A toy company that supplies a large retail chain needs a remote-controlled robot puppy for children of 3 to 12. The chain reviews the range every year. The puppy must therefore look new each season, while what is inside stays the same. The first season is white and pink.

The puppy runs about on smooth indoor floors and spins on the spot. It sits, bows, does push-ups and handstands, follows an infrared spot from the remote and replays a programmed sequence. It has heart-shaped lit eyes, makes sounds and responds to a pat on the head. Children turn the head and set the ears by hand. They will also twist the legs, push the toy along while it is off and lean on its head. None of this may break it.

The remote, the charging lead and the cell pack already exist in the range and are supplied. The pack is charged outside the toy.

The maker is a toy factory with its own toolroom, plastics, metalworking, printing, electronics and packing departments, and regular suppliers of castings, textiles, springs, turned parts, motors and batteries.

| Need | Target or limit |
|---|---|
| Volume | 100,000 a year |
| Size standing, ears up | 260 long, 160 wide, 290 mm high |
| Mass with cell | 800 g at most |
| Play on one charge | 0.6 h |
| Speed on a hard floor | at least 0.2 m/s |
| Leg swing of 90° under the toy's own weight | within 1.5 s |
| Push down on the crown | 60 N |
| Cell pack | protected 14500, 3.7 V, 600 mAh, 3 A; 14.4 × 52 mm; two-pole latching plug, 26 × 8 × 6 mm mated |
| Remote | 2.4 GHz radio, 38 kHz infrared |
| Safety | EN 71, ASTM F963, IEC 62115 |

# The design

**1. What the stunts ask of the legs**

The handstand is the worst case for the shoulders. I estimate 0.5 kg of torso, head and rear legs, with its centre up to 80 mm behind the shoulder axis: 0.5 × 9.81 × 0.08 = 0.39 N m. For the hips it is rising from a sit, with half the weight at a full leg's reach: 0.34 × 9.81 × 0.108 = 0.36 N m. I rate both leg pairs at 0.45 N m.

**2. Legs for tricks, wheels for travel**

Real walking needs a second powered joint in each leg to lift the foot, so eight drives. All the listed stunts move the legs in pairs. One drive therefore turns both front legs and one turns both rear legs, with the axes 100 mm apart. Elbows and knees are fixed at 14° and 24°.

Travel comes from a driven wheel in each front paw. Running the two at different speeds steers and spins the dog. Fixed rollers at the back would scrub sideways in a spin, so each rear paw holds a free 10 mm ball. That makes four motors.

**3. One small motor, two reductions**

A 130-size motor (20 × 15 × 25 mm) gives 10,000 rpm and 5 mN m at stall on 3.7 V. It fits both the torso and a forearm.

- **Legs:** a worm and 24-tooth wheel, then 10:36 and 10:44, make 380:1. At 38% efficiency the stall torque is 0.005 × 380 × 0.38 = 0.72 N m. Without the middle stage it would be 0.20 N m, too little for the handstand.
- **Leg speed:** 158°/s free, and 158 × (1 − 0.39/0.72) = 72°/s in the worst pose, so 90° takes 1.2 s.
- **Wheels:** the leg gearing would give only 0.036 m/s. The same worm and wheel drive a 41-tooth idler and a 24-tooth axle gear, 57.6:1. That is 174 rpm, or 0.24 m/s on the 26.2 mm stretched tyre.

The worm's lead angle is 5.7°, so it holds a pose without current as long as friction stays above about 0.1.

The last leg stage is module 0.7. At 0.65 N m the tooth force is 0.65/0.0154 = 42 N, or 42/(5.5 × 0.7 × 0.3) = 36 MPa in acetal. Module 0.5 with the same tooth counts would reach about 72 MPa, above acetal's yield of roughly 65. Fatigue over the toy's life has still to be tested.

**4. Letting the child win**

A locking worm means that a forced leg or wheel would strip teeth, so every drive has a clutch after its gears.

- **Legs:** the output gear sits on a dog with eight 45° face teeth, under a 41 N spring. When forced, the gear climbs 1 mm and slips at about 0.65 N m, which is 5.6 N at the front wheel.
- **Wheels:** an acetal star with four fingers engages 24 notches in the wheel. The fingers bend along the axle, so it slips at about 0.11 N m in both directions.

The angle sensor sits on the leg shaft, after the clutch, so it still reads the true angle after a slip.

**5. Carrying the legs**

A 6 mm hexagon steel shaft, 77 mm long, joins each leg pair. The hexagon passes torque along its whole length without keys. A deeper flat at each end lets the sensor and hubs fit one way only. Carried by the gearcase alone, the shaft would take the legs' bending far from its bearings. The acetal hubs therefore run on 17 mm journals in the torso walls.

Each hub has an open slot. At the shoulders the wheel motor's lead is laid into it, plug and all, with slack beside the hub.

**6. A head to turn and lean on**

The neck turns on a 30 × 2 mm O-ring squeezed by 15%, which gives a steady drag. Under a push it sinks 0.3 mm onto a solid heel, so the ring doesn't carry the load alone. A retainer below holds the head down, and its lug stops the turn at 45° each way. The soft ears turn on pegs that grip in the rear head shell.

**7. One cell for four motors**

Four stalled motors would draw 4 × 1.8 = 7.2 A, and the cell allows 3 A. The motor bridges share one current shunt, and the controller holds them to 2.4 A in all. That covers both leg pairs at rated torque (2.2 A). A motor stalled for 2 s is turned off. The chest key resets the controller, so it stops motion even if the program hangs.

The cell lies in a belly bay behind a door with a captive M2.5 screw in a brass insert, because children must not reach the cell without a tool. Two infrared receivers face ahead on the chest board. Their windows are turned 44° to either side, so the two signals differ with where the spot lies.

**8. Shells that change with the season**

The shells and links carry separate trim: bib, collar, ears, visor frame, ankle covers and elbow pads. A new season changes colours or small tools and leaves the drives alone. The upper legs' shells are the same at all four corners, and both gearboxes are alike.

**Making**

- **Shells, cases and trim:** injection-moulded ABS, 2 mm on shells and 1.5 mm on cases and links. Each leg splits on its middle plane, with draft on skins, posts and ribs.
- **Gears, dogs, hubs and clutches:** moulded acetal. Wheel teeth are straight so that they draw. The worms are PA6, in a split mould.
- **Ears, tail and tyres:** moulded TPE. **Visor, windows and eye diffuser:** polycarbonate.
- **Cross shafts:** sawn from drawn hexagon bar, ends turned, flats milled.
- **Axles:** headed from wire and knurled. **Clutch springs:** coiled.
- **Boards:** three, in FR4, placed by machine.
- **Bought:** motors, sensors made to order for the hexagon, speaker, key, balls, pins, clips, O-ring, foil, the door's screw with its insert and washer, and 73 tapping screws.

**Assembly and service**

1. Press the worms on the motors. Stack dog, gear, spring and bush on each shaft and clip them.
2. Close the gearboxes, then add sensors and hubs.
3. Build the wheel and ball housings and the links. Close the lower legs round both and the upper legs round the links, then cement covers and pads.
4. Fit speaker, gearboxes, main and chest boards, button and windows into the belly.
5. Fit the neck to the collar, and bib, tail and collar to the back. Fit visor, eyes, nose and ears to the head shells and close them round the neck.
6. Lay the wheel leads in the front hubs, push on each leg, drive its end screw and snap in the disc.
7. Plug in all leads, close the back with six screws from below, and fit cell and door.

For service, a blade prises out a leg disc to reach the hub screw.

**Check against the brief**

| Target | Verdict |
|---|---|
| 100,000 a year | Not shown: moulding suits it, but cavities, line time and cost have to be worked out. The 73 screws are the slow part |
| 260 × 160 × 290 mm | Met: about 234 × 144 × 260, ears up |
| 800 g | Estimated at 680 g; to be weighed |
| 0.6 h | To be tested: 0.6 Ah at a mean of 1 A gives 0.6 h, with no margin, so the mean draw must come below 1 A |
| 0.2 m/s | 0.24 unloaded at 3.7 V, 0.20 at 3.1 V; to be tested with the balls' drag and on a low cell, and geared faster if it falls short |
| 90° in 1.5 s | 1.2 s calculated; to be tested |
| 60 N on the crown | Over 1 N m at the shoulders, so their clutch slips and the dog sinks; the neck's pegs must be calculated, then tested |
| Legs twisted, head forced, toy pushed while off | Leg clutches slip; pushed wheels skid, or their clutches slip if the toy is pressed down; sideways twist and the neck's stop need a sum and a test |
| Cell pack | Met: 52.7 mm at the tightest between end stops for the 52 mm cell, 14.6 mm for its 14.4 and 8.1 mm for the 8 mm plug |
| Remote | Provided for: radio on the main board, two 38 kHz receivers; range and following to be tested |
| Eyes, sounds, pat, sequences | Provided for: eye board, speaker, foil and controller; working to be tested |
| Safety standards | To be tested |

These weak spots stay open:

- Both clutches' slip torques and the worms' holding depend on the grease. Its grade must be set by trial; if a worm creeps, its lead angle must drop.
- Under load the balls stand only 1.6 mm below their housings, so carpet will drag.
- The leg drives have no hard end stops. If a sensor fails, the legs meet something and the clutch slips. The controller must stop a drive whose sensor doesn't follow.
- Handstand balance needs working out from the weighed parts, then trying on the floor.

design.py (build123d, millimetres) builds the pieces and their assembly, and ends with product, the parts list, where each made piece names the folder of its shop programs. Its other words: bodies: what moves as one, the first standing still; joins: how the copies of a body hold; joints: a tree, each at 0 in the pose drawn; stops: copies that meet at the end of a range; couples: gears, screws, belts and cables; followers: pushed along until they touch; rolls: how it runs on the floor; springs: their two ends; cables: drawn only; order: each copy with the way it comes from, and how far; show: about six seconds of the product at work; along: threaded on before the wire is fixed; yearly: how many are made in a year; spec: the ratings, loads, sizes and flows of such a product; drives: what moves each axis. Part 1 of 3:

FILE: design.py
import math
from functools import cache

from build123d import *


# ---------------------------------------------------------------- mouldings and screws
WALL, THIN = 2.0, 1.5  # shells; cases and links
SINK, LEAN = 1.5, 0.026  # a half skin runs this far past its parting, and leans in by 1.5 degrees
DRAFT = 0.8  # degrees, on posts, ribs and bores
GAP, CEMENT = 0.15, 0.05  # between loose mouldings; in a cemented seam
SMALL, LARGE = 2.2, 2.6  # tapping screws
PILOT = {SMALL: 1.75, LARGE: 2.05}  # at the mouth
POST = {SMALL: 4.8, LARGE: 5.6}  # also the counterbore for the head
LEAD_IN = 0.4  # chamfer at the mouth of a bore
SPIGOT, SEAT = 1.0, 2.9  # a post enters its well this far; the head bears this far from the parting

# ---------------------------------------------------------------- axes and pose
SPINE, LEG_Y = 100, 49  # shoulder to hip; middle of a leg from the middle of the dog
SHOULDER, HIP = (18.5, 87), (-22.5, 80)  # x, z from the ankle disc, with the sole level
AXLE, WHEEL_D, RIM_R, WHEEL_Y = (-2, -16.5), 25.6, 10.6, (-2, 6)  # the tyre as moulded; stretched on its rim it is 26.2 across
BALL, BALL_D = (-2.5, -22.7), 10
FRONT_TILT, REAR_TILT = 42, 2
ELBOW, KNEE = 14, 24  # upper leg against the paw's upright

# ---------------------------------------------------------------- torso: x from the shoulder, z from the leg axes
SEAM_Z = 5
# x, half width, height and fullness of the back, depth and fullness of the belly
TORSO = ((-37, 1, -0.5, 2, -0.5, 2), (-37, 19, 20, 2.2, 16, 2.3), (-27, 27, 38, 2.25, 28, 2.5), (-12, 36.5, 62, 2.35, 37, 2.6),
         (11, 35, 53, 2.35, 38, 2.7), (34, 34.5, 30, 2.4, 38, 2.75), (56, 33, 26, 2.4, 38, 2.8), (81, 34.5, 31, 2.4, 39, 2.9),
         (104, 36.5, 38, 2.35, 39, 3), (128, 32, 32, 2.25, 36, 2.7), (140, 21, 16, 2.1, 14, 2.3), (140, 1, -0.5, 2, -0.5, 2))
BACK_NOTCH = (16, 25.8), (30, 23.5), (32.5, 18.5)
BACK_LINE, LINE_W, LINE_DEPTH = (BACK_NOTCH[-1], (45, 16.5), (60, 18), (76, 19.5), (91, 22), (106, 23.5), (125, 19), (136, 0)), 1.0, 0.45
BACK_RING, BACK_BAR = (61.5, 10.5), (81, 89, 100, 108)  # x and diameter; where its two wide ends begin and stop
BELLY_SEAMS = -14.5, 126  # across, from screw to screw
BELLY_LINE = (-33, 0), (-27, 17), (-13, 28.5), (5, 31), (28, 27.5), (54, 23), (80, 23.5), (92, 16), (96, 0)
VENTS, VENT_Y, VENT_SIZE = (107, 113.5), 28, (6.5, 2.4)
TORSO_SCREWS = [(x, side * y) for x, y in ((-14.5, 24), (56, 27), (126, 24)) for side in (-1, 1)]
BAY_X, BAY_L, BAY_W, BAY_Z = 52, 60, 40, -16.1  # takes a 14500 cell and its plug
DOOR_T, DOOR_SCREW, TONGUE_Z = 1.6, (11, -28.7), -32.1
DOOR_THREAD, INSERT_D, INSERT_L, KEEPER_D, KEEPER_T = 2.5, 3.5, 4, 5, 0.5  # M2.5 in a brass insert; a washer keeps the screw in the door
CELL_D, CELL_L, CELL_Y, CELL_Z = 14.4, 52, 9, -23.5  # 14500 cell with its protection board
PLUG_AT, PLUG_SIZE = (56, -9), (26, 8, 6)  # latching pair, 2.5 mm pitch
BEARING_Y = 31.5  # inner face of the hub bearings
SPEAKER_X, SPEAKER_Z, SPEAKER_D = 103, -28, 28
BOARD_AT, BOARD_SIZE, BOARD_T = (56, 9), (46, 44), 1.6
BOARD_HOLES = [(x, y) for x in (-19.5, 19.5) for y in (-18.5, 18.5)]
SOCKETS = {"cell": (-19.6, -11.8), "left wheel": (-12.6, -18.3), "right wheel": (-5.4, -18.3), "shoulder": (5.4, -18.3), "hip": (12.6, -18.3),
           "speaker": (19.8, -1), "hip sensor": (19.8, 9), "shoulder sensor": (1, 18.8), "head": (-9, 18.8), "chest": (-19.6, 7)}  # on the main board
CHEST_X, CHEST_SIZE, CHEST_RIB = -21, (49, 16), 12  # the chest board's rear face
CHEST_NOTCH, CHEST_LEAD = (1.8, 2), (0, 5.7)
BUTTON_X, BUTTON_D, BEZEL_D, BUTTON_SEAT, BUTTON_TRAVEL = -39.5, 11, 15, -33.5, 1.3
WINDOW_AT, WINDOW_TURN, WINDOW_D = (-31.3, 23.2), 44, 7.4
RECEIVER_LENS = 20.5, 1  # on the chest board, far enough out for both to look straight ahead through their windows
BIB = (21.5, 34), (21.5, 26), (20.2, 21.7), (16.8, 18.9), (9, 17), (0, 16.5)  # y, z
TAIL_AT, TAIL_LEAN = (131, 31), 45
TAIL_PEG, TAIL_PEG_X, TAIL_FLANGE, TAIL_END = (4.6, 3.2), 0.8, (9, 7.5), -5.3  # half axes of root and flange
TAIL_ARC = 107, 70  # the centre that the tail curves about
# along z, from x to x, half width, fullness, egg
TAIL = ((30, 124, 143, 3.9, 2.4, 0), (39, 134, 148, 3.9, 2.4, 0), (47, 141, 153, 3.8, 2.4, 0), (56, 144.5, 156, 3.1, 2.4, 0),
        (65, 145.5, 158.5, 2.6, 2.4, 0), (72, 146.5, 158.5, 2.4, 2.3, 0), (76.5, 150, 156, 1.6, 2, 0), (76.5, 152.5, 153.5, 0.4, 2, 0))
TAIL_SLOT, TAIL_STEPS = (151.8, 64), ((-5, 10.5, 8), (3.5, 9, 7), (3.5, 7.8, 6), (9, 7, 5.3))

# ---------------------------------------------------------------- neck and head, in the torso's frame
DECK, NECK_LEAN, NECK_TURN = (-4.3, 37), 14.5, 45
COLLAR_R, COLLAR_TOP_R, COLLAR_H, COLLAR_FLOOR = 31.3, 23.6, 9, 6.6
COLLAR_SCREWS = [(20 * math.cos(math.radians(a)), 20 * math.sin(math.radians(a))) for a in (40, 120, 240, 320)]
NECK_R, NECK_Z, NECK_TOP = 22, 8.3, 29
NECK_PEG, NECK_PEG_Y, NECK_PEG_Z = 4.3, 12, (55.6, 64.6)
RETAINER_Z, RETAINER_T, RETAINER_R, LEAD_R = 3.6, 3.2, 13, 4.4
RETAINER_SCREWS = [(x, y) for x in (-5.2, 5.2) for y in (-5.2, 5.2)]
HEAD_SEAM, HEAD_MIDDLE = -8, 88
# along x, from z to z, half width, fullness, egg
HEAD = ((-74.5, 80, 82, 1, 2, 0), (-74.5, 66, 100, 18, 2, 0), (-57, 52, 101, 30, 2, 0), (-42, 47, 116, 36, 2, 0.03), (-27, 46, 128, 40.5, 2.1, 0.1),
        (-8, 45, 132, 42, 2.15, 0.12), (11, 46, 128, 40.5, 2.1, 0.1), (27, 72, 112, 25, 2, 0.05), (27, 89, 91, 1, 2, 0))
HEAD_SCREWS = [(-18, side * y, z) for y, z in ((31, 82), (26, 70)) for side in (-1, 1)]
NOSE = ((-76, 93, 94, 0.5, 2, 0), (-76, 88.5, 98.5, 5.5, 2, 0.25), (-73, 86, 100.6, 9.8, 2.1, 0.4), (-67, 85, 101, 10.8, 2.1, 0.4), (-58, 84.5, 101.2, 11, 2.1, 0.4))
NOSE_Z, NOSE_SEAT = 94, -66
MOUTH = (21, 74.5), (17.5, 69.5), (10, 65.5), (0, 64.3)  # y, z
VISOR_LEAN = 27
VISOR = (-60, -6.6), (-34, -3.3), (-30.4, 0), (-25.8, 18.8), (-27.7, 21.8), (-60, 25)  # from the side, about the head's middle
FRAME_W, FRAME_T = 3.9, 1.3
FRAME_TABS, MASK_TABS, TAB = ((7, 23.2), (7, -5.7)), ((15, 23.1), (15, -5.5)), (4, 1)  # y, z; they stand in the visor's notches, against the window's edge
SILL = (-39.4, 98.8)  # a flat in the window's lowest corner, where cavity and core pass each other
HEART = ".oo.oo.", "ooooo.o", "ooooo.o", "ooooooo", ".ooooo.", "..ooo..", "...o..."
EYE_Y, EYE_TOP, DOT_PITCH, DOT = 15, 16, (3, 2.7), 1.9
EYE_BOARD_X, EYE_BOARD_Z, EYE_BOARD_SIZE, EYE_POSTS = -23, 8, (44, 18), (2.5, 13.5)
EYE_LEAD, FOIL_LEAD = (-12, -6.5), (8, -6.5)
EAR_AT, EAR_TOE, EAR_T = (1.2, 46.5, 93.3), (9, 6), 4.4
EAR_PEG, EAR_THROAT, EAR_FLANGE, EAR_SEAT, EAR_END = 7.2, 5, 14, -8.8, -11.8
EAR = (-17.5, 1.5), (-15.5, 9), (-9, 17.5), (3, 26.5), (18, 31.5), (33, 31.5), (40, 28), (41, 20), (35.5, 10.5), (27.5, 2), (21, -7), (10.5, -12.3), (-1, -13.7), (-9, -12), (-15.5, -6)
EAR_FIELD = (-4, 13.5), (1.5, 20), (12, 26), (24, 28.5), (33, 28), (37, 23.5), (34, 15), (26.5, 6.5), (21, -1), (17, -5.5), (10, -7.5)
EAR_KEY, EAR_DISH = (21, 17.5), 1.4

# ---------------------------------------------------------------- legs; each is drawn as a left leg, its outer side toward -y
# z from the axis, half length, height and fullness of the outer shell, of the inner shell
UPPER = ((-28, 14, 10.5, 2.5, 11.5, 2.4), (-20, 19, 12, 2.6, 12.8, 2.7), (-10, 23.5, 15.5, 2.4, 12.8, 4), (3, 25.5, 17.5, 2.3, 12.8, 4.6),
         (16, 21, 15, 2.2, 12.8, 4.3), (25, 10, 6, 2.1, 11, 2.8), (25, 1, -0.5, 2, -0.5, 2))
CUFF_Z, DISC_D, RECESS_D, RECESS_Y, DISC_SPIGOT = -22.5, 29.4, 32.4, 12.3, 14
DISC_GRIP, DISC_HOOK = 6, 5  # the bore's length and a hook's width
LINK_BOSSES, LINK_TOP = ((-7, -16.5), (7, -16.5)), -11
UPPER_SCREWS = (*LINK_BOSSES, (0, 17))
# along z, from x to x, half width, fullness, egg
SLEEVE = ((-25, -16.3, 16.3, 10.7, 2.5, 0), (-18, -16.3, 16.3, 10.5, 2.5, 0), (-9, -16, 16, 10, 2.5, 0))
LINKS = {"front": ((-53, -19, -5, 8, 2.3, 0), (-46, -23, 5, 11.5, 2.4, 0), (-38, -23, 12, 12, 2.5, 0), (-31, -18, 15, 11.3, 2.5, 0), *SLEEVE),
         "rear": ((-55, 2, 16, 6.5, 2.3, 0), (-48, -3, 16.5, 9.2, 2.4, 0), (-41, -12, 16, 10.5, 2.5, 0), (-33, -16.5, 16.3, 10.8, 2.5, 0), *SLEEVE)}
LINK_END = {"front": ((3, 43), (33, 39)), "rear": ((-3, 33), (17, 47))}  # in the paw's frame
LINK_PEGS = {"front": ((13, 45.5), (22, 44.5)), "rear": ((1, 40), (7, 44))}
LINK_SCREW = {"front": (-4, -33), "rear": (-1, -31)}
KNEE_BAND = (22, -29.5), (10, -31.5), (0, -35.5), (-7, -41.5), (-20, -47)
ELBOW_PAD = (20, -25), (7, -27.5), (2, -32), (3, -40), (1, -46), (20, -46)
PAD_T, PAD_PEG, PAD_PEGS = 2, 2.4, ((6.5, -31.5), (6, -37.5))
SOLE_Z = -11.5
PAW = ((-16, -23, 11, 15, 2.6, 0), (-8, -27, 22, 19, 2.6, 0), (2, -28, 29, 21.3, 2.6, 0), (13, -30, 31, 19.5, 2.5, 0), (22, -15, 31, 17.5, 2.4, 0))
SHINS = {"front": (*PAW, (31, -5, 31, 19, 2.3, 0), (42, -6, 33, 18, 2.3, 0), (52, 6, 30, 12, 2.1, 0), (52, 17, 19, -0.5, 2, 0)),
         "rear": (*PAW, (31, -7.5, 31, 17, 2.3, 0), (42, -7, 30, 16, 2.3, 0), (53, 3, 25, 11.5, 2.1, 0), (53, 13, 15, -0.5, 2, 0))}
TOES = (((-16, -32, -20, 9, 2.2, 0), (-8, -38, -16, 13.5, 2.2, 0), (1, -37, -16, 13.5, 2.2, 0), (7.5, -32, -20, 8, 2.1, 0), (7.5, -27, -25, -0.5, 2, 0)),
        ((-17, -30, -12, 18, 2.6, 0), (-8, -34.5, -9, 22, 2.6, 0), (0, -34, -10, 22, 2.6, 0), (5.5, -28.5, -15, 16, 2.4, 0), (5.5, -23, -21, -0.5, 2, 0)))
STRIPES, STRIPE_TURN = ((-13.5, 15.5), (-6, 21)), 147
SHIN_SCREWS = {"front": ((-27.5, -4.7), (23, 14)), "rear": ((-27.5, -4.7), (23, 14), (11, 29))}
COVER = (26, 20.5), (15, 18.5), (3, 15), (-8, 9), (-12.3, 0), (-9.5, -8.5), (-1, -11.8), (8, -11.3), (15, -8), (21, -2.5), (26, -1.5)
COVER_T, ANKLE_D, ANKLE_Y, COVER_PEGS = 1.4, 15, 23.2, ((0, 3), (13, 8))
HEEL_RIBS = 5, 10, 15
HOUSING, HOUSING_R, HOUSING_W = (-0.5, -5.5), 19.5, 10.5
CASE_SCREWS = {"front": ((14.9, -9.8),), "rear": ((10.3, -17.4), (1, 10.4))}  # the front one stands 9 further round, clear of the wheel
WHEEL_SLOT = (16.5, 212), (28, 212), (28, 262), (28, 312), (16.5, 312), (16.5, 287), (16.5, 262), (16.5, 237)  # radius and angle about the housing's middle
BULGE_D, BULGE_Y, AXLE_BOSS_Y = 25, 14, 13.5
HUB_START, HUB_Y, HUB_END, HUB_D, HUB_HEX = 23.5, 29, 45, 17, 14.5
HUB_KEY, KEY_R, WIRE_SLOT, WIRE_R = 3, 5.2, 2.4, 5.6  # the leg's key is too wide for the lead's slot
PLUG_WINDOW = 6.2, 4.7  # passes a JST PH plug of two poles

# ---------------------------------------------------------------- drives
FINE, COARSE, SHIFT, BACKLASH = 0.5, 0.7, 0.3, 0.06
CLOSER = 0.1  # off each spur pair's centres and half of it off each worm's, since the load takes up the play of the bores
PINION, WORM_WHEEL, MIDDLE, OUTPUT, IDLER, AXLE_GEAR = 10, 24, 36, 44, 41, 24  # teeth
WORM_D, WORM_Z, WORM_MESH = 5, (2, 12), 8.3  # pitch diameter; from the motor's face
WORM_BACKLASH = 0.12  # off the thread's thickness, since the wheel's straight teeth cross it at the lead angle
MOTOR_D, MOTOR_FLAT, MOTOR_L, MOTOR_SHAFT = 20, 15, 25, 9.5  # 130 can
TAG_X, TAG_Z, TAG_W, TAG_H = -23, 4, 2, 2.5  # its two solder tags, on one flat of the end cap
PIN_D, PIN_L, AXLE_L = 2, 22, 24
AXLE_COLLAR, AXLE_COLLAR_Z = 3.4, (-8, -7.2)  # wheel, clutch and gear stop against it
PRESS_BORE = PIN_D - 0.04  # on the knurl of a motor's shaft or the axle
SHAFT_AF, SHAFT_L, JOURNAL_D, SHOULDER_D, CLIP_Y = 6, 77, 12, 14.5, 17
MASTER_FLAT, MASTER_Y = 0.6, 18.5  # one flat lies deeper at each end, so that the sensor and the hubs fit one way only
GROOVE_D, GROOVE_W = 5.95, 0.75  # for DIN 6799 clips of size 6; they take little more than the hexagon's corners
CASE_W, CASE_BEND = 16.5, 70
GEARCASE_SCREWS, CASE_LUGS, LUG_T = ((-16.5, 12.5), (13, -16), (20, 26.5)), ((-22.3, -8), (33.8, 3)), 2.5
BOSS_D, WEB_W, BUSH_Z = 5.8, 4.6, -13
SPRING_D, SPRING_WIRE, SPRING_Z, SPRING_FREE = 13, 1.3, (-8, 5), 21
OUTPUT_Z, CLUTCH_Z, CLUTCH_R, CLUTCH_LIFT, SLEEVE_D = (9, 14.5), 11.5, 9.7, 1, 10  # greased, it slips at 0.65 N m
RATCHET_R, NOTCHES, NOTCH, NOSE_L, NOSE_H = 9.2, 24, 0.45, 1, 0.6  # a ring of face notches inside the wheel's rim; a finger lifts by NOTCH to pass
FINGERS, FINGER_T, FINGER_W, FINGER_HUB, FINGER_Z = 4, 0.8, (4.6, 1.8), 2.3, -0.9  # wide at the axle and at the tip; greased, they slip at 0.11 N m either way
FINGER_MIDDLE = (FINGER_Z - WHEEL_Y[0]) / 2
POT_Y, POT_SCREW = 19, 11.5
FOREARM_LEAN, CASSETTE_WHEEL = 20, (7.3, 1.9)


def turned(point, degrees):
    c, s = math.cos(math.radians(degrees)), math.sin(math.radians(degrees))
    return point[0] * c - point[1] * s, point[0] * s + point[1] * c


def reach(start, length, degrees):
    x, z = turned((length, 0), degrees)
    return start[0] + x, start[1] + z


def bearing(start, end):
    return math.degrees(math.atan2(end[1] - start[1], end[0] - start[0]))


def at(point, degrees=0, y=0):
    """A place in the side view, turned counter-clockwise."""
    return Pos(point[0], y, point[1]) * Rot(0, -degrees, 0)


SHOULDER_Z = turned((SHOULDER[0] - AXLE[0], SHOULDER[1] - AXLE[1]), -FRONT_TILT)[1] + WHEEL_D / 2
HIP_Z = turned((HIP[0] - BALL[0], HIP[1] - BALL[1]), -REAR_TILT)[1] + BALL_D / 2
PITCH = math.degrees(math.asin((HIP_Z - SHOULDER_Z) / SPINE))
ARM = {"front": at(SHOULDER, ELBOW), "rear": at(HIP, KNEE)}  # the upper leg's frame in the paw's
NECK = at(DECK, NECK_LEAN)
FACE = at((HEAD_SEAM, HEAD_MIDDLE), -VISOR_LEAN)
ROOT = at(TAIL_AT, -TAIL_LEAN)
WORM_CENTRES = (WORM_D + FINE * WORM_WHEEL - CLOSER) / 2
BOX_MIDDLE = (COARSE * (PINION + OUTPUT) / 2 - CLOSER, 0)
BOX_WHEEL = reach(BOX_MIDDLE, FINE * (PINION + MIDDLE) / 2 - CLOSER, CASE_BEND)
BOX_MOTOR = (BOX_WHEEL[0] - WORM_MESH, BOX_WHEEL[1] + WORM_CENTRES), 0  # the motor's face, and where its shaft points
CASSETTE_MOTOR = reach(reach(CASSETTE_WHEEL, WORM_CENTRES, 180 - FOREARM_LEAN), WORM_MESH, 90 - FOREARM_LEAN), -90 - FOREARM_LEAN
NEAR, FAR, SPAN = FINE * (IDLER + AXLE_GEAR) / 2 - CLOSER, FINE * (IDLER + PINION) / 2 - CLOSER, math.dist(AXLE, CASSETTE_WHEEL)
CASSETTE_IDLER = reach(AXLE, NEAR, bearing(AXLE, CASSETTE_WHEEL) + math.degrees(math.acos((NEAR**2 + SPAN**2 - FAR**2) / (2 * NEAR * SPAN))))
CASE_PEGS = {"front": (((13.5, -2), HOUSING_W), (reach(CASSETTE_MOTOR[0], 15, 90 - FOREARM_LEAN), MOTOR_FLAT / 2 + 0.1 + THIN)),
             "rear": (((13.5, -2), HOUSING_W), ((-8, 5), HOUSING_W))}


# ================================================================ skins and common features
def faired(rows, t):
    """The row at t on a smooth batten laid along the rows."""
    k = min(max(int(t), 0), len(rows) - 2)
    u = t - k
    before = rows[k - 1] if k else [2 * a - b for a, b in zip(rows[0], rows[1])]
    after = rows[k + 2] if k + 2 < len(rows) else [2 * a - b for a, b in zip(rows[-1], rows[-2])]
    weights = (1 - u) ** 3, 3 * u**3 - 6 * u * u + 4, -3 * u**3 + 3 * u * u + 3 * u + 1, u**3
    return [sum(w * v for w, v in zip(weights, column)) / 6 for column in zip(before, rows[k], rows[k + 1], after)]


def spot(rows, t, turn, side):
    along, low, high, height, full, egg = faired(rows, t)
    radius = (abs(math.cos(turn)) ** full + abs(math.sin(turn)) ** full) ** (-1 / full)
    u, up = radius * math.cos(turn), radius * math.sin(turn) * (height + SINK * abs(side))
    half = (high - low) / 2 - LEAN * up * abs(side)
    return Vector(along, (low + high) / 2 + half * (u + egg * (1 - u * u)), up - SINK * abs(side))


@cache
def skin(rows, axes, side=0, inset=0):
    """A solid lofted along the rows, or the half of it on one side of its parting; inset moves its face inward."""
    sections, count, last = [], 16 if side else 28, 3 * (len(rows) - 1)
    for k in range(last + 1):
        points = []
        for j in range(count + abs(side)):
            turn = j / count * (math.pi if side else 2 * math.pi)
            p, ahead, beside = (spot(rows, k / 3 + dt, turn + du, side) for dt, du in ((0, 0), (1e-4, 0), (0, 1e-4)))
            p += (ahead - p).cross(beside - p).normalized() * inset
            points.append([p.X, p.Y, -SINK - inset / 20 if side and j in (0, count) else p.Z])
        if k in (0, last):
            points = [[points[count // 2][0] + (inset / 20 if k else -inset / 20), *p[1:]] for p in points]
        points = [Vector(*(dict(zip(axes, (a, b, c * (side or 1))))[name] for name in "xyz")) for a, b, c in points]
        line = Edge.make_spline(points, periodic=not side, parameters=list(range(count + 1)))
        sections.append(Wire([line, Edge.make_line(points[-1], points[0])] if side else [line]))
    return Solid.make_loft(sections)


def one_side(rows, first):
    return tuple((r[0], -r[1], r[1], *(r[2:4] if first else r[4:6]), 0) for r in rows)


def torso(side, inset=0):
    return skin(one_side(TORSO, side > 0), "xyz", side, inset).moved(Pos(0, 0, SEAM_Z))


def head(inset=0):
    return skin(HEAD, "xzy", 0, inset)


def face(inset=0):
    """The head's skin, square to the visor."""
    return head(inset).moved(FACE.inverse())


def limb(rows, side, inset=0):
    return skin(rows, "zxy", side, inset)


def upper(side, inset=0):
    return limb(one_side(UPPER, side < 0), side, inset)


def rod(start, way, diameter, length, draft=0):
    """A round boss or hole; with draft in degrees it grows along its way."""
    plane = Plane(Plane(start, z_dir=way) * Rot(0, 0, 37))
    if not draft:
        return Solid.make_cylinder(diameter / 2, length, plane)
    return Solid.make_cone(diameter / 2, diameter / 2 + length * math.tan(math.radians(draft)), length, plane)


def across(point, side, start, end, diameter, draft=0):
    """A rod along y on one side of a leg's or a case's parting."""
    return rod((point[0], side * start, point[1]), (0, side if end > start else -side, 0), diameter, abs(end - start), draft)


def mouth(start, way, diameter, size=LEAD_IN):
    """The chamfer of a bore that begins at start."""
    return rod(Vector(start) - Vector(way) * 0.02, way, diameter + 2 * size, size + 0.1, -45)


def block(start, way, width, depth, length, draft=0, x_dir=(1, 0, 0)):
    """A square boss or pocket, centred on start; with draft it grows along its way."""
    grow = length * math.tan(math.radians(draft))
    plane = Plane(start, x_dir=x_dir, z_dir=Vector(x_dir).cross(Vector(way)))
    return Solid.make_wedge(width, length, depth, -grow, -grow, width + grow, depth + grow, plane).moved(Pos(-(plane.x_dir * width + plane.z_dir * depth) / 2))


def beyond(start, way):
    """All that lies past a plane."""
    return Solid.make_box(500, 500, 300, Plane(start, z_dir=way)).moved(Pos(-(Plane(start, z_dir=way).x_dir + Plane(start, z_dir=way).y_dir) * 250))


def post(origin, way, size, length):
    """A screw post that grows along way from the parting at origin."""
    return rod(Vector(origin) - Vector(way) * SPIGOT, way, POST[size], length, DRAFT)


def pilot(origin, way, size, depth):
    start = Vector(origin) - Vector(way) * SPIGOT
    return [rod(start, way, PILOT[size], depth + SPIGOT, -DRAFT), rod(start, way, size + 0.2, 0.35, -45)]


def well(origin, way, size, length):
    return rod(origin, way, POST[size] + 2.6, length, DRAFT)


def counterbore(origin, way, size):
    return rod(Vector(origin) + Vector(way) * SEAT, way, POST[size], 45, DRAFT)


def well_holes(origin, way, size):
    return [rod(origin, way, POST[size] + 0.2, SPIGOT), rod(origin, way, size + 0.2, SEAT + 1), counterbore(origin, way, size)]


def within(solids, limit):
    """Bosses and pegs, each cut back to a skin."""
    return [solid for one in solids for solid in one.intersect(limit).solids()]


def side_view(point):
    return point[0], 0, point[1]


def mirrored(part):
    with BuildPart() as other:
        add(part.mirror(Plane.XZ))
    return other.part


def both_ways(points, flip=(-1, 1)):
    """Half an outline that ends on the middle line, and its mirror image."""
    return [*points, *((a * flip[0], b * flip[1]) for a, b in points[-2::-1])]


def curve(points, closed=False):
    return Edge.make_spline([Vector(p) for p in points], periodic=closed)


def band(line, width):
    """A strip with round ends along a flat curve."""
    steps = [k / 40 for k in range(41)]
    left, right = ([line @ t + (line % t).cross(Vector(0, 0, way)) * width / 2 for t in steps] for way in (1, -1))
    ends = [Edge.make_three_point_arc(left[k], line @ t + (line % t) * way * width / 2, right[k]) for k, t, way in ((0, 0, -1), (-1, 1, 1))]
    return Face(Wire([curve(left), curve(right), *ends]))


def parting(side):
    return Plane((0, 0, 0), z_dir=(0, side, 0))


# ================================================================ torso
def deck(depth=0):
    return beyond((0, 0, -depth), (0, 0, 1)).moved(NECK)


def window_place(side):
    x, y = turned((-1, 0), -side * WINDOW_TURN)
    return Plane((WINDOW_AT[0], side * WINDOW_AT[1], SEAM_Z), x_dir=(0, 0, 1), z_dir=(x, y, 0))


def torso_ports(side, grow=0):
    """The openings that the seam runs through: leg hubs, button and sensor windows."""
    ports = [rod((x, -45, 0), (0, 1, 0), HUB_D + 0.3 + 2 * grow, 90) for x in (0, SPINE)]
    if side < 0:
        ports += [block((x, 0, 1), (0, 0, 1), HUB_D + 0.2 + 2 * grow, 90, 8, 2) for x in (0, SPINE)]
    ports.append(rod((-45, 0, SEAM_Z), (1, 0, 0), BUTTON_D + 0.4 + 2 * grow, 14))
    return ports + [rod(window_place(s).from_local_coords((0, 0, -5)), window_place(s).z_dir, WINDOW_D + 0.1 + 2 * grow, 10) for s in (-1, 1)]


def torso_seats(side):
    """Flat faces inside the wall for the hubs' flanges and the button's."""
    seats = [block((x, s * (BEARING_Y + 4.05), SEAM_Z), (0, 0, side), 22, 8, 30, DRAFT) for x in (0, SPINE) for s in (-1, 1)]
    return seats + [block((BUTTON_SEAT - 3.1, 0, SEAM_Z), (0, 0, side), 6, 15, 20, DRAFT)]


def bezel(side):
    with BuildPart() as ring:
        add(rod((BUTTON_X + 1.6, 0, SEAM_Z), (1, 0, 0), BEZEL_D - 1.2, 3.2, 18))
        split(bisect_by=Plane.XY.offset(SEAM_Z), keep=Keep.TOP if side > 0 else Keep.BOTTOM)
    return ring.part


def tail_hole(grow=0):
    """Upright, so that it draws, and long enough for the slanted peg."""
    with BuildPart() as hole:
        with BuildSketch(Plane(ROOT)):
            with Locations((TAIL_PEG_X - WALL / 2, 0)):
                SlotOverall(2 * (TAIL_PEG[0] + 0.1 + grow) + WALL, 2 * (TAIL_PEG[1] + 0.1 + grow))
        extrude(amount=4, dir=(0, 0, 1), both=True)
    return hole.part


def bib_outline(grow=0):
    points = [(y * (1 + grow / BIB[0][0]), z - grow) for y, z in BIB]
    with BuildPart() as prism:
        with BuildSketch(Plane.YZ.offset(grow - 18)):
            with BuildLine():
                edge = Spline(both_ways(points[1:]))
                Polyline(edge @ 1, (-points[0][0], points[0][1] + 2 * grow), (points[0][0], points[0][1] + 2 * grow), edge @ 0)
            make_face()
        extrude(amount=-25)
    return prism.part


@cache
def make_back_shell():
    up, screws = (0, 0, 1), [(x, y, SEAM_Z) for x, y in TORSO_SCREWS]
    with BuildPart() as room:
        add(torso(1, WALL))
        add(deck(WALL), mode=Mode.SUBTRACT)
        add(torso_seats(1), mode=Mode.SUBTRACT)
        add([block((CHEST_X - BOARD_T / 2, s * CHEST_RIB, SEAM_Z + CHEST_SIZE[1] / 2 - 2), up, 6, 1.3, 30, DRAFT) for s in (-1, 1)], mode=Mode.SUBTRACT)
    with BuildPart() as posts:
        add(within([post(p, up, LARGE, 45) for p in screws], torso(1, 0.6)))
        add(deck(0.6), mode=Mode.SUBTRACT)
    with BuildPart() as rebate:
        add(torso(1, 0.9))
        split(bisect_by=Plane.XY.offset(SEAM_Z + 1.3), keep=Keep.BOTTOM)
    with BuildPart() as lines:  # the edge of the back panel with its ring and bar, and two vents on each side of the rump
        with BuildSketch(Plane.XY.offset(SEAM_Z + 8)):
            add(band(curve(both_ways(BACK_LINE, (1, -1))), LINE_W))
            for s in (-1, 1):
                for (x0, y0), (x1, y1) in zip(BACK_NOTCH, BACK_NOTCH[1:]):
                    SlotCenterPoint(((x0 + x1) / 2, s * (y0 + y1) / 2), (x0, s * y0), LINE_W + 0.1)
                with Locations([(x, s * VENT_Y) for x in VENTS]):
                    SlotOverall(*VENT_SIZE, rotation=s * 78)
            with Locations((BACK_RING[0], 0)):
                Circle(BACK_RING[1] / 2)
                Circle(BACK_RING[1] / 2 - 1.3, mode=Mode.SUBTRACT)
            for x0, x1, width in zip(BACK_BAR, BACK_BAR[1:], (2.4, 1.2, 2.4)):
                SlotCenterPoint(((x0 + x1) / 2, 0), (x0, 0), width)
        extrude(amount=45)
        add(torso(1, LINE_DEPTH), mode=Mode.SUBTRACT)
    with BuildPart() as bib_seat:
        add(bib_outline(0.1))
        add(torso(1, LINE_DEPTH), mode=Mode.SUBTRACT)
    with BuildPart() as shell:
        add(torso(1))
        split(bisect_by=Plane.XY.offset(SEAM_Z))
        add(deck(), mode=Mode.SUBTRACT)
        add(bezel(1))
        add(room.part, mode=Mode.SUBTRACT)
        add(lines.part, mode=Mode.SUBTRACT)
        add(bib_seat.part, mode=Mode.SUBTRACT)
        add(rebate.part, mode=Mode.SUBTRACT)
        add(posts.part)
        add([*torso_ports(1), tail_hole(), *deck_holes()], mode=Mode.SUBTRACT)
        add([hole for p in screws for hole in pilot(p, up, LARGE, 10)], mode=Mode.SUBTRACT)
        add(block((CHEST_X - BOARD_T / 2, 0, SEAM_Z + CHEST_SIZE[1] / 2 + 0.1), (0, 0, -1), BOARD_T + GAP, 30, 3, 3), mode=Mode.SUBTRACT)
    return shell.part


def deck_holes():
    """The lead's way and the collar's screw holes; they open upward by the neck's lean, so that the cavity's pins draw."""
    holes = [((0, 0), 24), *((p, SMALL + 0.3) for p in COLLAR_SCREWS)]
    return [rod((*p, -WALL - 0.2), (0, 0, 1), d, WALL + 0.5, NECK_LEAN + 1).moved(NECK) for p, d in holes]


def door_outline(grow):
    with BuildPart() as prism:
        with BuildSketch(Plane.XY.offset(-40)):
            with Locations((BAY_X, 0)):
                RectangleRounded(BAY_L + 2 * grow, BAY_W + 2 * grow, 2 + grow)
            SlotCenterPoint((DOOR_SCREW[0] + 7, 0), (DOOR_SCREW[0], 0), 14 + 2 * grow)
        extrude(amount=12.5)
    return prism.part


def bay_pocket(grow=0):
    return block((BAY_X, 0, BAY_Z + grow), (0, 0, -1), BAY_L - 2.6 + 2 * grow, BAY_W - 2.6 + 2 * grow, 22, 1)


def bay_slots(grow=0):
    """A slit for the door's tongue, and a window for the cell's lead."""
    return [block((BAY_X + BAY_L / 2 + 0.5, 0, TONGUE_Z - 0.1 - grow), (0, 0, 1), 4 + 2 * grow, 10.6 + 2 * grow, 19, DRAFT),
            block((BAY_X - 22, PLUG_AT[1], BAY_Z - 0.5), (0, 0, 1), 9 + 2 * grow, 8 + 2 * grow, 3, 1)]


@cache
def make_belly_shell():
    down, screws = (0, 0, -1), [(x, y, SEAM_Z) for x, y in TORSO_SCREWS]
    lugs = [(axis + x, 0, z) for axis in (0, SPINE) for x, z in CASE_LUGS]
    stands = [(BOARD_AT[0] + x, y, BOARD_AT[1]) for x, y in BOARD_HOLES]
    door_x, door_z = DOOR_SCREW
    with BuildPart() as speaker_seat:
        add(rod((SPEAKER_X, 0, SPEAKER_Z + 2.5), down, SPEAKER_D + 2.6, 12, 1))
        add([rod((SPEAKER_X, 0, SPEAKER_Z), (0, 0, 1), SPEAKER_D + 0.1, 3, 1), rod((SPEAKER_X, 0, SPEAKER_Z + 1), down, SPEAKER_D - 2, 12, -1)], mode=Mode.SUBTRACT)
    with BuildPart() as room:
        add(torso(-1, WALL))
        add([*torso_seats(-1), speaker_seat.part], mode=Mode.SUBTRACT)
        add([block((BAY_X, 0, BAY_Z + THIN), down, BAY_L + 1.6, BAY_W + 1.6, 22, 1), block((door_x + 2, 0, door_z - 0.9), down, 20, 17, 6, 1),
             rod((door_x, 0, door_z + THIN), down, 11, 6, 1), rod((door_x, 0, door_z + 8.5), down, 2 * INSERT_D, 8, DRAFT)], mode=Mode.SUBTRACT)
        add([block((x, math.copysign(abs(y) + 4, y), SEAM_Z), down, 6, 4, 20, DRAFT) for x, y in TORSO_SCREWS[2:4]], mode=Mode.SUBTRACT)
        add([well(p, down, LARGE, 40) for p in screws] + [rod(p, down, POST[SMALL] - 0.4, 42, DRAFT) for p in lugs], mode=Mode.SUBTRACT)
        add([block((CHEST_X - BOARD_T / 2, s * CHEST_RIB, SEAM_Z - CHEST_SIZE[1] / 2 + 4), down, 6, 1.3, 30, DRAFT) for s in (-1, 1)], mode=Mode.SUBTRACT)
    with BuildPart() as lip:
        add(torso(-1, 1.05))
        split(bisect_by=Plane.XY.offset(SEAM_Z + 1.2), keep=Keep.BOTTOM)
    with BuildPart() as recesses:  # the edge of the belly panel, and a seam across chest and rump
        with BuildSketch(Plane.XY.offset(-5)):
            edge = curve(both_ways(BELLY_LINE, (1, -1))[:-1], closed=True)
            add(Face(Wire([edge])))
            add(Face(Wire([curve([edge @ (k / 40) + (edge % (k / 40)).cross(Vector(0, 0, LINE_W)) for k in range(40)], closed=True)])), mode=Mode.SUBTRACT)
            with Locations([(x, 0) for x in BELLY_SEAMS]):
                Rectangle(LINE_W, 2 * TORSO_SCREWS[1][1] - 2)
        extrude(amount=-35)
        add(torso(-1, LINE_DEPTH), mode=Mode.SUBTRACT)
    with BuildPart() as door_seat:
        add(door_outline(0))
        add(torso(-1, DOOR_T + CEMENT), mode=Mode.SUBTRACT)
    with BuildPart() as bay:
        add(bay_pocket())
        add([block((BAY_X + x, 0, BAY_Z - 7), (0, 0, 1), 1.2, BAY_W, 8, 1) for x in (-8, 14)], mode=Mode.SUBTRACT)
        add([block((BAY_X + s * (CELL_L / 2 + 3), CELL_Y, BAY_Z - 9), (0, 0, 1), 5, 1.2, 10, 1) for s in (-1, 1)], mode=Mode.SUBTRACT)  # the cell's end stops
        add([rod((BAY_X - 12, CELL_Y, CELL_Z), (1, 0, 0), CELL_D + 0.2, 30), block((*PLUG_AT, BAY_Z - 0.05), down, 30, PLUG_SIZE[1] + 0.1, 8, 1)])
    with BuildPart() as shell:
        add(torso(-1))
        split(bisect_by=Plane.XY.offset(SEAM_Z), keep=Keep.BOTTOM)
        add(lip.part)
        add(room.part, mode=Mode.SUBTRACT)
        add([bezel(-1), *(rod(p, down, POST[SMALL] - 0.4, BOARD_AT[1] - BAY_Z - 1, DRAFT) for p in stands)])
        add(recesses.part, mode=Mode.SUBTRACT)
        add(door_seat.part, mode=Mode.SUBTRACT)
        add([bay.part, *bay_slots(), rod((door_x, 0, door_z), down, 8, 6, 1)], mode=Mode.SUBTRACT)
        add([rod((door_x, 0, door_z), (0, 0, 1), d, depth) for d, depth in ((KEEPER_D + 0.3, KEEPER_T), (INSERT_D, KEEPER_T + INSERT_L), (DOOR_THREAD + 0.4, 7.2))], mode=Mode.SUBTRACT)
        add([*torso_ports(-1), *(hole for p in screws for hole in well_holes(p, down, LARGE))], mode=Mode.SUBTRACT)
        add([hole for x, y, z in lugs + stands for hole in pilot((x, y, z - SPIGOT), down, SMALL, 5.8 if z < 0 else 7)], mode=Mode.SUBTRACT)
        add(block((CHEST_X - BOARD_T / 2, 0, SEAM_Z - CHEST_SIZE[1] / 2 + 2), (0, 0, 1), BOARD_T + GAP, 30, 3, 3), mode=Mode.SUBTRACT)
        with BuildSketch(Plane.XY.offset(SPEAKER_Z)):  # sound holes
            with Locations((SPEAKER_X + 2, 0)):
                Circle(1)
                with PolarLocations(5, 6):
                    Circle(1)
        extrude(amount=-10, mode=Mode.SUBTRACT)
    return shell.part


@cache
def make_battery_door():
    x, z = DOOR_SCREW
    end = BAY_X + BAY_L / 2
    with BuildPart() as door:
        add(door_outline(-0.25))
        add(torso(-1), mode=Mode.INTERSECT)
        add(torso(-1, DOOR_T), mode=Mode.SUBTRACT)
        add([rod((x, 0, z), (0, 0, -1), 7.6, 3.4, 1), block((end - 1.75, 0, TONGUE_Z + 1.2), (0, 0, -1), 3, 9.8, 2)])
        add(block((end + 0.3, 0, TONGUE_Z), (0, 0, 1), 2.8, 9.8, 1.2))
        add([rod((x, 0, z - THIN), (0, 0, -1), 5.4, 5, 1), rod((x, 0, z + 1), (0, 0, -1), DOOR_THREAD + 0.3, 4)], mode=Mode.SUBTRACT)
    return door.part


@cache
def make_bib():
    with BuildPart() as bib:
        add(bib_outline())
        add(torso(1, -1.1), mode=Mode.INTERSECT)
        add([torso(1, LINE_DEPTH - CEMENT), deck(0.1)], mode=Mode.SUBTRACT)
    return bib.part


@cache
def make_button():
    """Its hollow stem lands on the key's housing, which takes a hand's full force."""
    seat, stem = BUTTON_X - BUTTON_SEAT, BUTTON_X - (CHEST_X - BOARD_T - 5)
    r = BUTTON_D / 2
    with BuildPart() as button:
        with BuildSketch(Plane.XZ):
            with BuildLine():
                ThreePointArc((0, 0), (r / 2, -0.15), (r - 0.8, -0.45))
                Polyline((r - 0.8, -0.45), (r - 0.1, -1.1), (r, seat), (r + 1.4, seat), (r + 1.4, seat - 1.2), (r - 1.3, seat - 1.2), (r - 1.5, -2), (2.6, -2), (2.45, stem), (1.25, stem), (1.1, -2), (0, -2), (0, 0))
            make_face()
        revolve(axis=Axis.Z)
    return button.part


@cache
def make_sensor_window():
    r = WINDOW_D / 2
    with BuildPart() as window:
        with BuildSketch(Plane.XZ):
            Polygon((0, -0.2), (1.7, -0.3), (2.2, 0.4), (r - 0.3, 0.4), (r, 0.1), (r, -2.9), (r + 1, -2.9), (r + 1, -4), (2.4, -4), (2.2, -1.6), (0, -1.6), align=None)
        revolve(axis=Axis.Z)
    return window.part


def root_cone(lower, higher, inset=0):
    return Solid.make_loft([Wire([Edge.make_ellipse(a - inset, b - inset, Plane.XY.offset(z))]) for z, a, b in (lower, higher)], ruled=True)


def rump(inset):
    return torso(1, inset).moved(ROOT.inverse())


@cache
def make_tail_base():
    low, step, rise, top = TAIL_STEPS
    with BuildPart() as base:
        add([root_cone(low, step), root_cone(rise, top)])
        add(rump(-CEMENT), mode=Mode.SUBTRACT)
        add(root_cone((low[0], *rise[1:]), (top[0] - WALL, *top[1:]), THIN), mode=Mode.SUBTRACT)
        with BuildSketch():
            with Locations((TAIL_PEG_X, 0)):
                Ellipse(TAIL_PEG[0] + 0.05, TAIL_PEG[1] + 0.05)
        extrude(amount=top[0] + 1, mode=Mode.SUBTRACT)
    return base.part


@cache
def make_tail():
    """It is drawn tip first through the back from inside, until its flange meets the wall and its shoulder springs over the base."""
    top = TAIL_STEPS[-1][0]
    with BuildPart() as flange:
        with BuildSketch(Plane.XY.offset(TAIL_END)):
            Ellipse(*TAIL_FLANGE)
        extrude(amount=-TAIL_END)
        add(rump(WALL + CEMENT), mode=Mode.INTERSECT)
    with BuildPart() as slot:
        with BuildSketch(Plane.XZ):
            with Locations(TAIL_SLOT):
                Ellipse(2.7, 8, rotation=-3)
        extrude(amount=8, both=True)
    with BuildPart() as tail:
        add(skin(TAIL, "zxy").moved(ROOT.inverse()))
        split(bisect_by=Plane.XY.offset(top))
        add(slot.part.moved(ROOT.inverse()), mode=Mode.SUBTRACT)
        with BuildSketch(Plane.XY.offset(top)):  # the root
            with Locations((TAIL_PEG_X, 0)):
                Ellipse(*TAIL_PEG)
        extrude(amount=TAIL_END + 1 - top)
        add(flange.part)
    return tail.part


# ================================================================ neck and head
@cache
def make_collar():
    with BuildPart() as collar:
        with BuildSketch(Plane.XZ):
            with BuildLine():
                ThreePointArc((COLLAR_R, 0), (28.1, 4.9), (COLLAR_TOP_R, COLLAR_H))
                Polyline((COLLAR_TOP_R, COLLAR_H), (NECK_R + 0.4, COLLAR_H), (NECK_R + 0.3, COLLAR_FLOOR), (10.2, COLLAR_FLOOR), (10.2, RETAINER_Z), (22.8, RETAINER_Z), (23.6, 5), (25.6, 5),
                         (COLLAR_R - 2, 0), (COLLAR_R, 0))
            make_face()
        revolve(axis=Axis.Z)
        add([rod((*p, 0), (0, 0, 1), POST[SMALL], RETAINER_Z + 0.5, DRAFT) for p in COLLAR_SCREWS])
        add([hole for p in COLLAR_SCREWS for hole in pilot((*p, SPIGOT), (0, 0, 1), SMALL, 4.5)], mode=Mode.SUBTRACT)
    return collar.part


def neck_holes():
    """Where the head's four pegs pass the neck's wall: two ahead, then two behind."""
    lean, wall = math.radians(NECK_LEAN), math.sqrt((NECK_R - 0.9) ** 2 - NECK_PEG_Y**2)
    heights = [(z - DECK[1] - way * wall * math.sin(lean)) / math.cos(lean) for way, z in zip((-1, 1), NECK_PEG_Z)]
    return [rod((way * (wall - 4), s * NECK_PEG_Y, z), (way, 0, 0), NECK_PEG + 1.15, 40) for way, z in zip((-1, 1), heights) for s in (-1, 1)]


@cache
def make_neck():
    """It rests on the O-ring; pushed over, it lands on the heel round its rim, and the retainer holds the far side down."""
    z, floor, heel, top = NECK_Z, NECK_Z + WALL, COLLAR_FLOOR + 0.3, NECK_Z + 5.6
    with BuildPart() as neck:
        with BuildSketch(Plane.XZ):
            Polygon((LEAD_R, RETAINER_Z), (9.6, RETAINER_Z), (9.95, RETAINER_Z + LEAD_IN), (10, z), (13.6, z), (13.7, z - 1), (14.8, z - 1), (14.9, z), (NECK_R - 1.9, z), (NECK_R - 1.8, heel),
                    (NECK_R - 0.2, heel), (NECK_R + 0.05, NECK_TOP), (NECK_R - 1.6, NECK_TOP), (NECK_R - 1.9, floor), (8.4, floor), (8.2, RETAINER_Z + WALL), (LEAD_R, RETAINER_Z + WALL), align=None)
        revolve(axis=Axis.Z)
        add([rod((*p, top), (0, 0, -1), POST[LARGE] - 0.7, top - RETAINER_Z - 1, DRAFT) for p in RETAINER_SCREWS])
        add([block((15, 0, top - 0.3), (0, 0, -1), 12, 1.2, top - floor, DRAFT).rotate(Axis.Z, bearing((0, 0), p)) for p in RETAINER_SCREWS])
        add([hole for p in RETAINER_SCREWS for hole in pilot((*p, RETAINER_Z + SPIGOT), (0, 0, 1), LARGE, 7.5)], mode=Mode.SUBTRACT)
        add(neck_holes(), mode=Mode.SUBTRACT)
    return neck.part


@cache
def make_neck_retainer():
    lug = 2 * (20 * math.sin(math.radians(60 - NECK_TURN)) - POST[SMALL] / 2 - 0.05)
    with BuildPart() as retainer:
        with BuildSketch():
            Circle(RETAINER_R)
            Rectangle(22, lug, align=(Align.MAX, Align.CENTER))
            Circle(LEAD_R, mode=Mode.SUBTRACT)
            with Locations(RETAINER_SCREWS):
                Circle(LARGE / 2 + 0.1, mode=Mode.SUBTRACT)
        extrude(amount=-RETAINER_T, taper=DRAFT)
    return retainer.part


def visor_prism(grow):
    with BuildPart() as prism:
        with BuildSketch(Plane.XZ):
            Polygon(*VISOR, align=None)
            if grow:
                offset(amount=grow, kind=Kind.INTERSECTION)
        extrude(amount=50, both=True)
    return prism.part


def neck_opening(grow=0):
    return rod((0, 0, 0), (0, 0, 1), 2 * (NECK_R + 0.25 + grow), NECK_TOP + 0.3).moved(NECK)


def ear_place(side):
    """On the ear's outer face; z points outward along its peg."""
    back, up = (math.tan(math.radians(a)) for a in EAR_TOE)
    outward = Vector(back, side, up).normalized()
    return Plane((EAR_AT[0], side * EAR_AT[1], EAR_AT[2]), x_dir=Vector(1, -side * back, 0), z_dir=outward)


def ear_hole(side, grow=0):
    """A keyhole: the soft peg snaps in through its throat, which the face then closes. It opens outward by more than the ear's toe, so that a straight slide draws."""
    start = ear_place(side).from_local_coords((0, 0, EAR_SEAT - 0.4))
    with BuildPart() as hole:
        add(rod(start, ear_place(side).z_dir, EAR_PEG - 0.9 + 2 * grow, 30, 12))
        add(block((start.X - 5.5, start.Y - side, start.Z + 0.2), (0, side, 0), 11, EAR_THROAT + 2 * grow, 30, 1))
    return hole.part


def neck_pegs(way, tip, web, z):
    """Two pegs that grow along x from their tips to the shell, each on a web."""
    return [solid for y in (-NECK_PEG_Y, NECK_PEG_Y) for solid in (rod((tip, y, z), way, NECK_PEG, 35, DRAFT), block((web, y, z - 5), way, 1.2, 10, 28, 0.55, (0, 1, 0)))]


def nose_socket(grow=0):
    return rod((NOSE_SEAT + grow, 0, NOSE_Z), (-1, 0, 0), POST[SMALL] + 0.2 + 2 * grow, 12, DRAFT)


@cache
def make_face_shell():
    forward = (-1, 0, 0)
    with BuildPart() as room:
        add(head(WALL))
        add([post(p, forward, SMALL, 52) for p in HEAD_SCREWS], mode=Mode.SUBTRACT)
        add([rod((NOSE_SEAT + 1.8, 0, NOSE_Z), forward, POST[SMALL] + 2.8, 12, DRAFT)], mode=Mode.SUBTRACT)
    with BuildPart() as peg:
        add(neck_pegs(forward, -23.5, -30.3, NECK_PEG_Z[0]))
        add(head(1), mode=Mode.INTERSECT)
    with BuildPart() as rebate:
        add(head(0.9))
        split(bisect_by=Plane.YZ.offset(HEAD_SEAM - 1.3))
    with BuildPart() as smile:
        with BuildSketch(Plane.YZ.offset(-50)):
            add(band(curve(both_ways(MOUTH)), 1.3))
            for s in (-1, 1):
                with Locations((s * MOUTH[0][0], MOUTH[0][1] + 0.3)):
                    Ellipse(2.1, 1.3, rotation=-s * 20)
        extrude(amount=-30)
        add(head(LINE_DEPTH), mode=Mode.SUBTRACT)
    with BuildPart() as shell:
        add(head())
        add(room.part, mode=Mode.SUBTRACT)
        split(bisect_by=Plane.YZ.offset(HEAD_SEAM), keep=Keep.BOTTOM)
        add([rebate.part, smile.part], mode=Mode.SUBTRACT)
        add([visor_prism(1.5).moved(FACE), neck_opening(), nose_socket(), rod((NOSE_SEAT - 1, 0, NOSE_Z), (1, 0, 0), SMALL + 0.2, 4)], mode=Mode.SUBTRACT)
        add(block((SILL[0], 0, SILL[1]), (0, 0, 1), 5, 80, 2, 15), mode=Mode.SUBTRACT)
        add(peg.part)
        add([hole for p in HEAD_SCREWS for hole in pilot(p, forward, SMALL, 12)], mode=Mode.SUBTRACT)
    return shell.part

@cache
def make_head_back():
    back = (1, 0, 0)
    with BuildPart() as room:  # with a flat seat for each ear's flange
        add(head(WALL))
        for side in (-1, 1):
            split(bisect_by=ear_place(side).offset(EAR_SEAT + CEMENT), keep=Keep.BOTTOM)
    with BuildPart() as bosses:
        add([well(p, back, SMALL, 45) for p in HEAD_SCREWS])
        add(head(0.7), mode=Mode.INTERSECT)
    with BuildPart() as peg:
        add(neck_pegs(back, 3, 11.3, NECK_PEG_Z[1]))
        add(head(1), mode=Mode.INTERSECT)
    with BuildPart() as lip:
        add(head(1.05))
        split(bisect_by=Plane.YZ.offset(HEAD_SEAM - 1.2))
    with BuildPart() as shell:
        add(head())
        split(bisect_by=Plane.YZ.offset(HEAD_SEAM))
        add(lip.part)
        add(room.part, mode=Mode.SUBTRACT)
        add([neck_opening(), ear_hole(-1), ear_hole(1)], mode=Mode.SUBTRACT)
        add([bosses.part, peg.part])
        add([hole for p in HEAD_SCREWS for hole in well_holes(p, back, SMALL)], mode=Mode.SUBTRACT)
    return shell.part


def face_layer(outer, inner, outline):
    with BuildPart() as layer:
        add(outline)
        add(face(outer), mode=Mode.INTERSECT)
        add(face(inner), mode=Mode.SUBTRACT)
    return layer.part


def tabs(places, grow=0):
    """Bars square to the visor, on both sides of its middle; grown, they are its notches, open toward its edge."""
    return [block((-55, side * y, z + math.copysign(5 * grow, z)), (1, 0, 0), TAB[0] + 2 * grow, TAB[1] + 12 * grow, 30, 0, (0, 1, 0)) for y, z in places for side in (-1, 1)]


@cache
def make_visor_frame():
    with BuildPart() as frame:
        add(face_layer(-FRAME_T, -CEMENT, visor_prism(FRAME_W)))
        add(visor_prism(0), mode=Mode.SUBTRACT)
        add(face_layer(-FRAME_T / 2, WALL - 0.3, tabs(FRAME_TABS)))
    return frame.part


@cache
def make_visor():
    with BuildPart() as visor:
        add(face_layer(0, WALL - CEMENT, visor_prism(1.5 - GAP)))
        add(tabs(FRAME_TABS + MASK_TABS, 0.1), mode=Mode.SUBTRACT)
    return visor.part


def eye_dots(size):
    """Two hearts of dots, each with its glint."""
    places = [(eye + (3 - column) * DOT_PITCH[0], EYE_TOP - row * DOT_PITCH[1]) for eye in (-EYE_Y, EYE_Y) for row, line in enumerate(HEART) for column, dot in enumerate(line) if dot == "o"]
    with BuildPart() as dots:
        with BuildSketch(Plane.YZ.offset(-20)):
            with Locations(places):
                add(Face(Wire([curve([reach((0, 0), size * (0.5, 0.6)[k % 2], 45 * k) for k in range(8)], closed=True)])))
        extrude(amount=-35)
    return dots.part


@cache
def make_eye_mask():
    with BuildPart() as mask:
        add(face_layer(WALL + CEMENT, 3.2, visor_prism(4)))
        add(eye_dots(DOT + 0.1), mode=Mode.SUBTRACT)
        add(face_layer(0.3, 2.6, tabs(MASK_TABS)))
        add(within([rod((EYE_BOARD_X, 0, z), (-1, 0, 0), POST[SMALL] - 0.4, 30, DRAFT) for z in EYE_POSTS], face(2.7)))
        add([hole for z in EYE_POSTS for hole in pilot((EYE_BOARD_X - SPIGOT, 0, z), (-1, 0, 0), SMALL, 8)], mode=Mode.SUBTRACT)
    return mask.part


@cache
def make_eye_diffuser():
    with BuildPart() as pips:
        add(eye_dots(DOT))
        add(face(WALL + 0.1), mode=Mode.INTERSECT)
    with BuildPart() as diffuser:
        with BuildSketch(Plane.YZ.offset(-18)):
            with Locations((0, EYE_BOARD_Z + 0.3)):
                RectangleRounded(54, 21, 6)
            with Locations([(0, z) for z in EYE_POSTS]):
                Circle(POST[SMALL] / 2 + 0.1, mode=Mode.SUBTRACT)
        extrude(amount=-35)
        add(face(3.2 + CEMENT), mode=Mode.INTERSECT)
        add(pips.part)
        add(face(4.5), mode=Mode.SUBTRACT)
    return diffuser.part


@cache
def make_nose():
    with BuildPart() as boss:
        add(rod((NOSE_SEAT, 0, NOSE_Z), (-1, 0, 0), POST[SMALL], 8.9, DRAFT))
    with BuildPart() as nose:
        add(skin(NOSE, "xzy"))
        split(bisect_by=Plane.YZ.offset(NOSE_SEAT + 0.3), keep=Keep.BOTTOM)
        add(skin(NOSE, "xzy", 0, THIN), mode=Mode.SUBTRACT)
        add(head(-CEMENT), mode=Mode.SUBTRACT)
        add(boss.part)
        add(pilot((NOSE_SEAT - SPIGOT, 0, NOSE_Z), (-1, 0, 0), SMALL, 7), mode=Mode.SUBTRACT)
    return nose.part


@cache
def make_left_ear():
    with BuildSketch() as field:
        with BuildLine():
            edge = Spline(EAR_FIELD)
            Polyline(edge @ 1, (0, 0), edge @ 0)
        make_face()
        Circle(10.3, mode=Mode.SUBTRACT)
    with BuildPart() as ear:
        with BuildSketch():
            add(Face(Wire([curve(EAR, closed=True)])))
        extrude(amount=-EAR_T)
        fillet(ear.edges().group_by(Axis.Z)[-1], 2)
        fillet(ear.edges().group_by(Axis.Z)[0], 1.2)
        extrude(field.sketch, amount=EAR_DISH, dir=(0, 0, -1), mode=Mode.SUBTRACT)
        add(rod((*EAR_KEY, -EAR_DISH), (0, 0, 1), 12, 1, -30))  # a raised keyhole
        add(block((EAR_KEY[0] * 0.6, EAR_KEY[1] * 0.6, -EAR_DISH), (0, 0, 1), 17, 6, 0.9, -30, (*EAR_KEY, 0)))
        add(rod((0, 0, 0), (0, 0, 1), 15.6, 0.8, -35))  # a ring with a bar across it
        add(rod((0, 0, -0.5), (0, 0, 1), 9.6, 1.5, 25), mode=Mode.SUBTRACT)
        add(block((0, 0, -0.5), (0, 0, 1), 11, 3, 1, -25, (*turned((1, 0), -58), 0)))
        with BuildSketch(Plane.XZ):  # shoulder, peg and flange
            r, z = EAR_PEG / 2, -EAR_T
            Polygon((0, z + 1), (6, z + 1), (6, z - 0.9), (r, z - 0.9), (r, EAR_SEAT), (EAR_FLANGE / 2, EAR_SEAT), (EAR_FLANGE / 2 - 0.3, EAR_END), (0, EAR_END), align=None)
        revolve(axis=Axis.Z)
        add(rod((0, 0, EAR_END), (0, 0, 1), 2.6, 8, -DRAFT), mode=Mode.SUBTRACT)
    return ear.part


@cache
def make_right_ear():
    return mirrored(make_left_ear())


# ================================================================ legs
def hex_bar(start, way, flats, length, corner=(1, 0, 0), draft=0):
    """A hexagon with one corner toward corner; with draft it grows along its way."""
    plane = Plane(start, x_dir=corner, z_dir=way)
    points = [plane.from_local_coords((*reach((0, 0), flats / math.sqrt(3), 60 * k), 0)) for k in range(6)]
    section = Face(Wire.make_polygon(points))
    return Solid.extrude_taper(section, plane.z_dir * length, -draft) if draft else Solid.extrude(section, plane.z_dir * length)


def shaft_bore(start, length, play, draft=0):
    """The hole for a cross shaft's end, along -z from start, with the master flat toward +y."""
    with BuildPart() as hole:
        add(hex_bar((0, 0, start), (0, 0, -1), SHAFT_AF + play, length, draft=draft))
        split(bisect_by=Plane((0, (SHAFT_AF + play) / 2 - MASTER_FLAT, start), z_dir=(0, -1, -math.tan(math.radians(draft)))))
    return hole.part


def hub_socket(grow=0):
    return hex_bar((0, LEG_Y - HUB_END - grow, 0), (0, 1, 0), HUB_HEX - 0.17 + 2 * grow, 12, draft=DRAFT)


def cuff_port(side, grow=0):
    with BuildPart() as port:
        add(limb(LINKS["front"], side, -GAP - grow))
        split(bisect_by=Plane.XY.offset(LINK_TOP + 0.3), keep=Keep.BOTTOM)
    return port.part


@cache
def upper_shell(side):
    way, screws = (0, side, 0), [side_view(p) for p in UPPER_SCREWS]
    with BuildPart() as bosses:
        if side < 0:
            add([across((0, 0), side, RECESS_Y - 1.7, 20, RECESS_D + 2.6, 1), across((0, 0), side, RECESS_Y - DISC_GRIP, 14, DISC_SPIGOT + 2.8, 1)])
            add([post(p, way, SMALL, 15) for p in screws] + [well(side_view(p), way, SMALL, 15) for p in LINK_BOSSES])
        else:
            add([well(p, way, SMALL, 15) for p in screws] + [across((0, 0), side, LEG_Y - HUB_END - WALL, 15, HUB_HEX + 5, 1)])
        add(upper(side, 0.7), mode=Mode.INTERSECT)
    with BuildPart() as shell:
        add(upper(side))
        add(upper(side, WALL), mode=Mode.SUBTRACT)
        split(bisect_by=parting(side))
        split(bisect_by=Plane((0, 0, CUFF_Z), z_dir=(0, -side * LEAN / 2, 1)))
        add(cuff_port(side), mode=Mode.SUBTRACT)
        add(bosses.part)
        if side < 0:
            add([across((0, 0), side, RECESS_Y, 20, RECESS_D, 3), across((0, 0), side, RECESS_Y + 0.5, 5, DISC_SPIGOT, 0.55)], mode=Mode.SUBTRACT)
            add([hole for p in screws for hole in pilot(p, way, SMALL, 7.5)], mode=Mode.SUBTRACT)
        else:
            add([hub_socket(), across((0, 0), side, 0, 6, LARGE + 0.2), block((0, 0, (HUB_HEX - PLUG_WINDOW[1]) / 2 - 0.15), way, *PLUG_WINDOW, 6)], mode=Mode.SUBTRACT)
            add(block((0, LEG_Y - HUB_END - 0.5, -KEY_R - 1.5), way, HUB_KEY, 3, 8, -DRAFT))
            add([hole for p in screws for hole in well_holes(p, way, SMALL)], mode=Mode.SUBTRACT)
    return shell.part
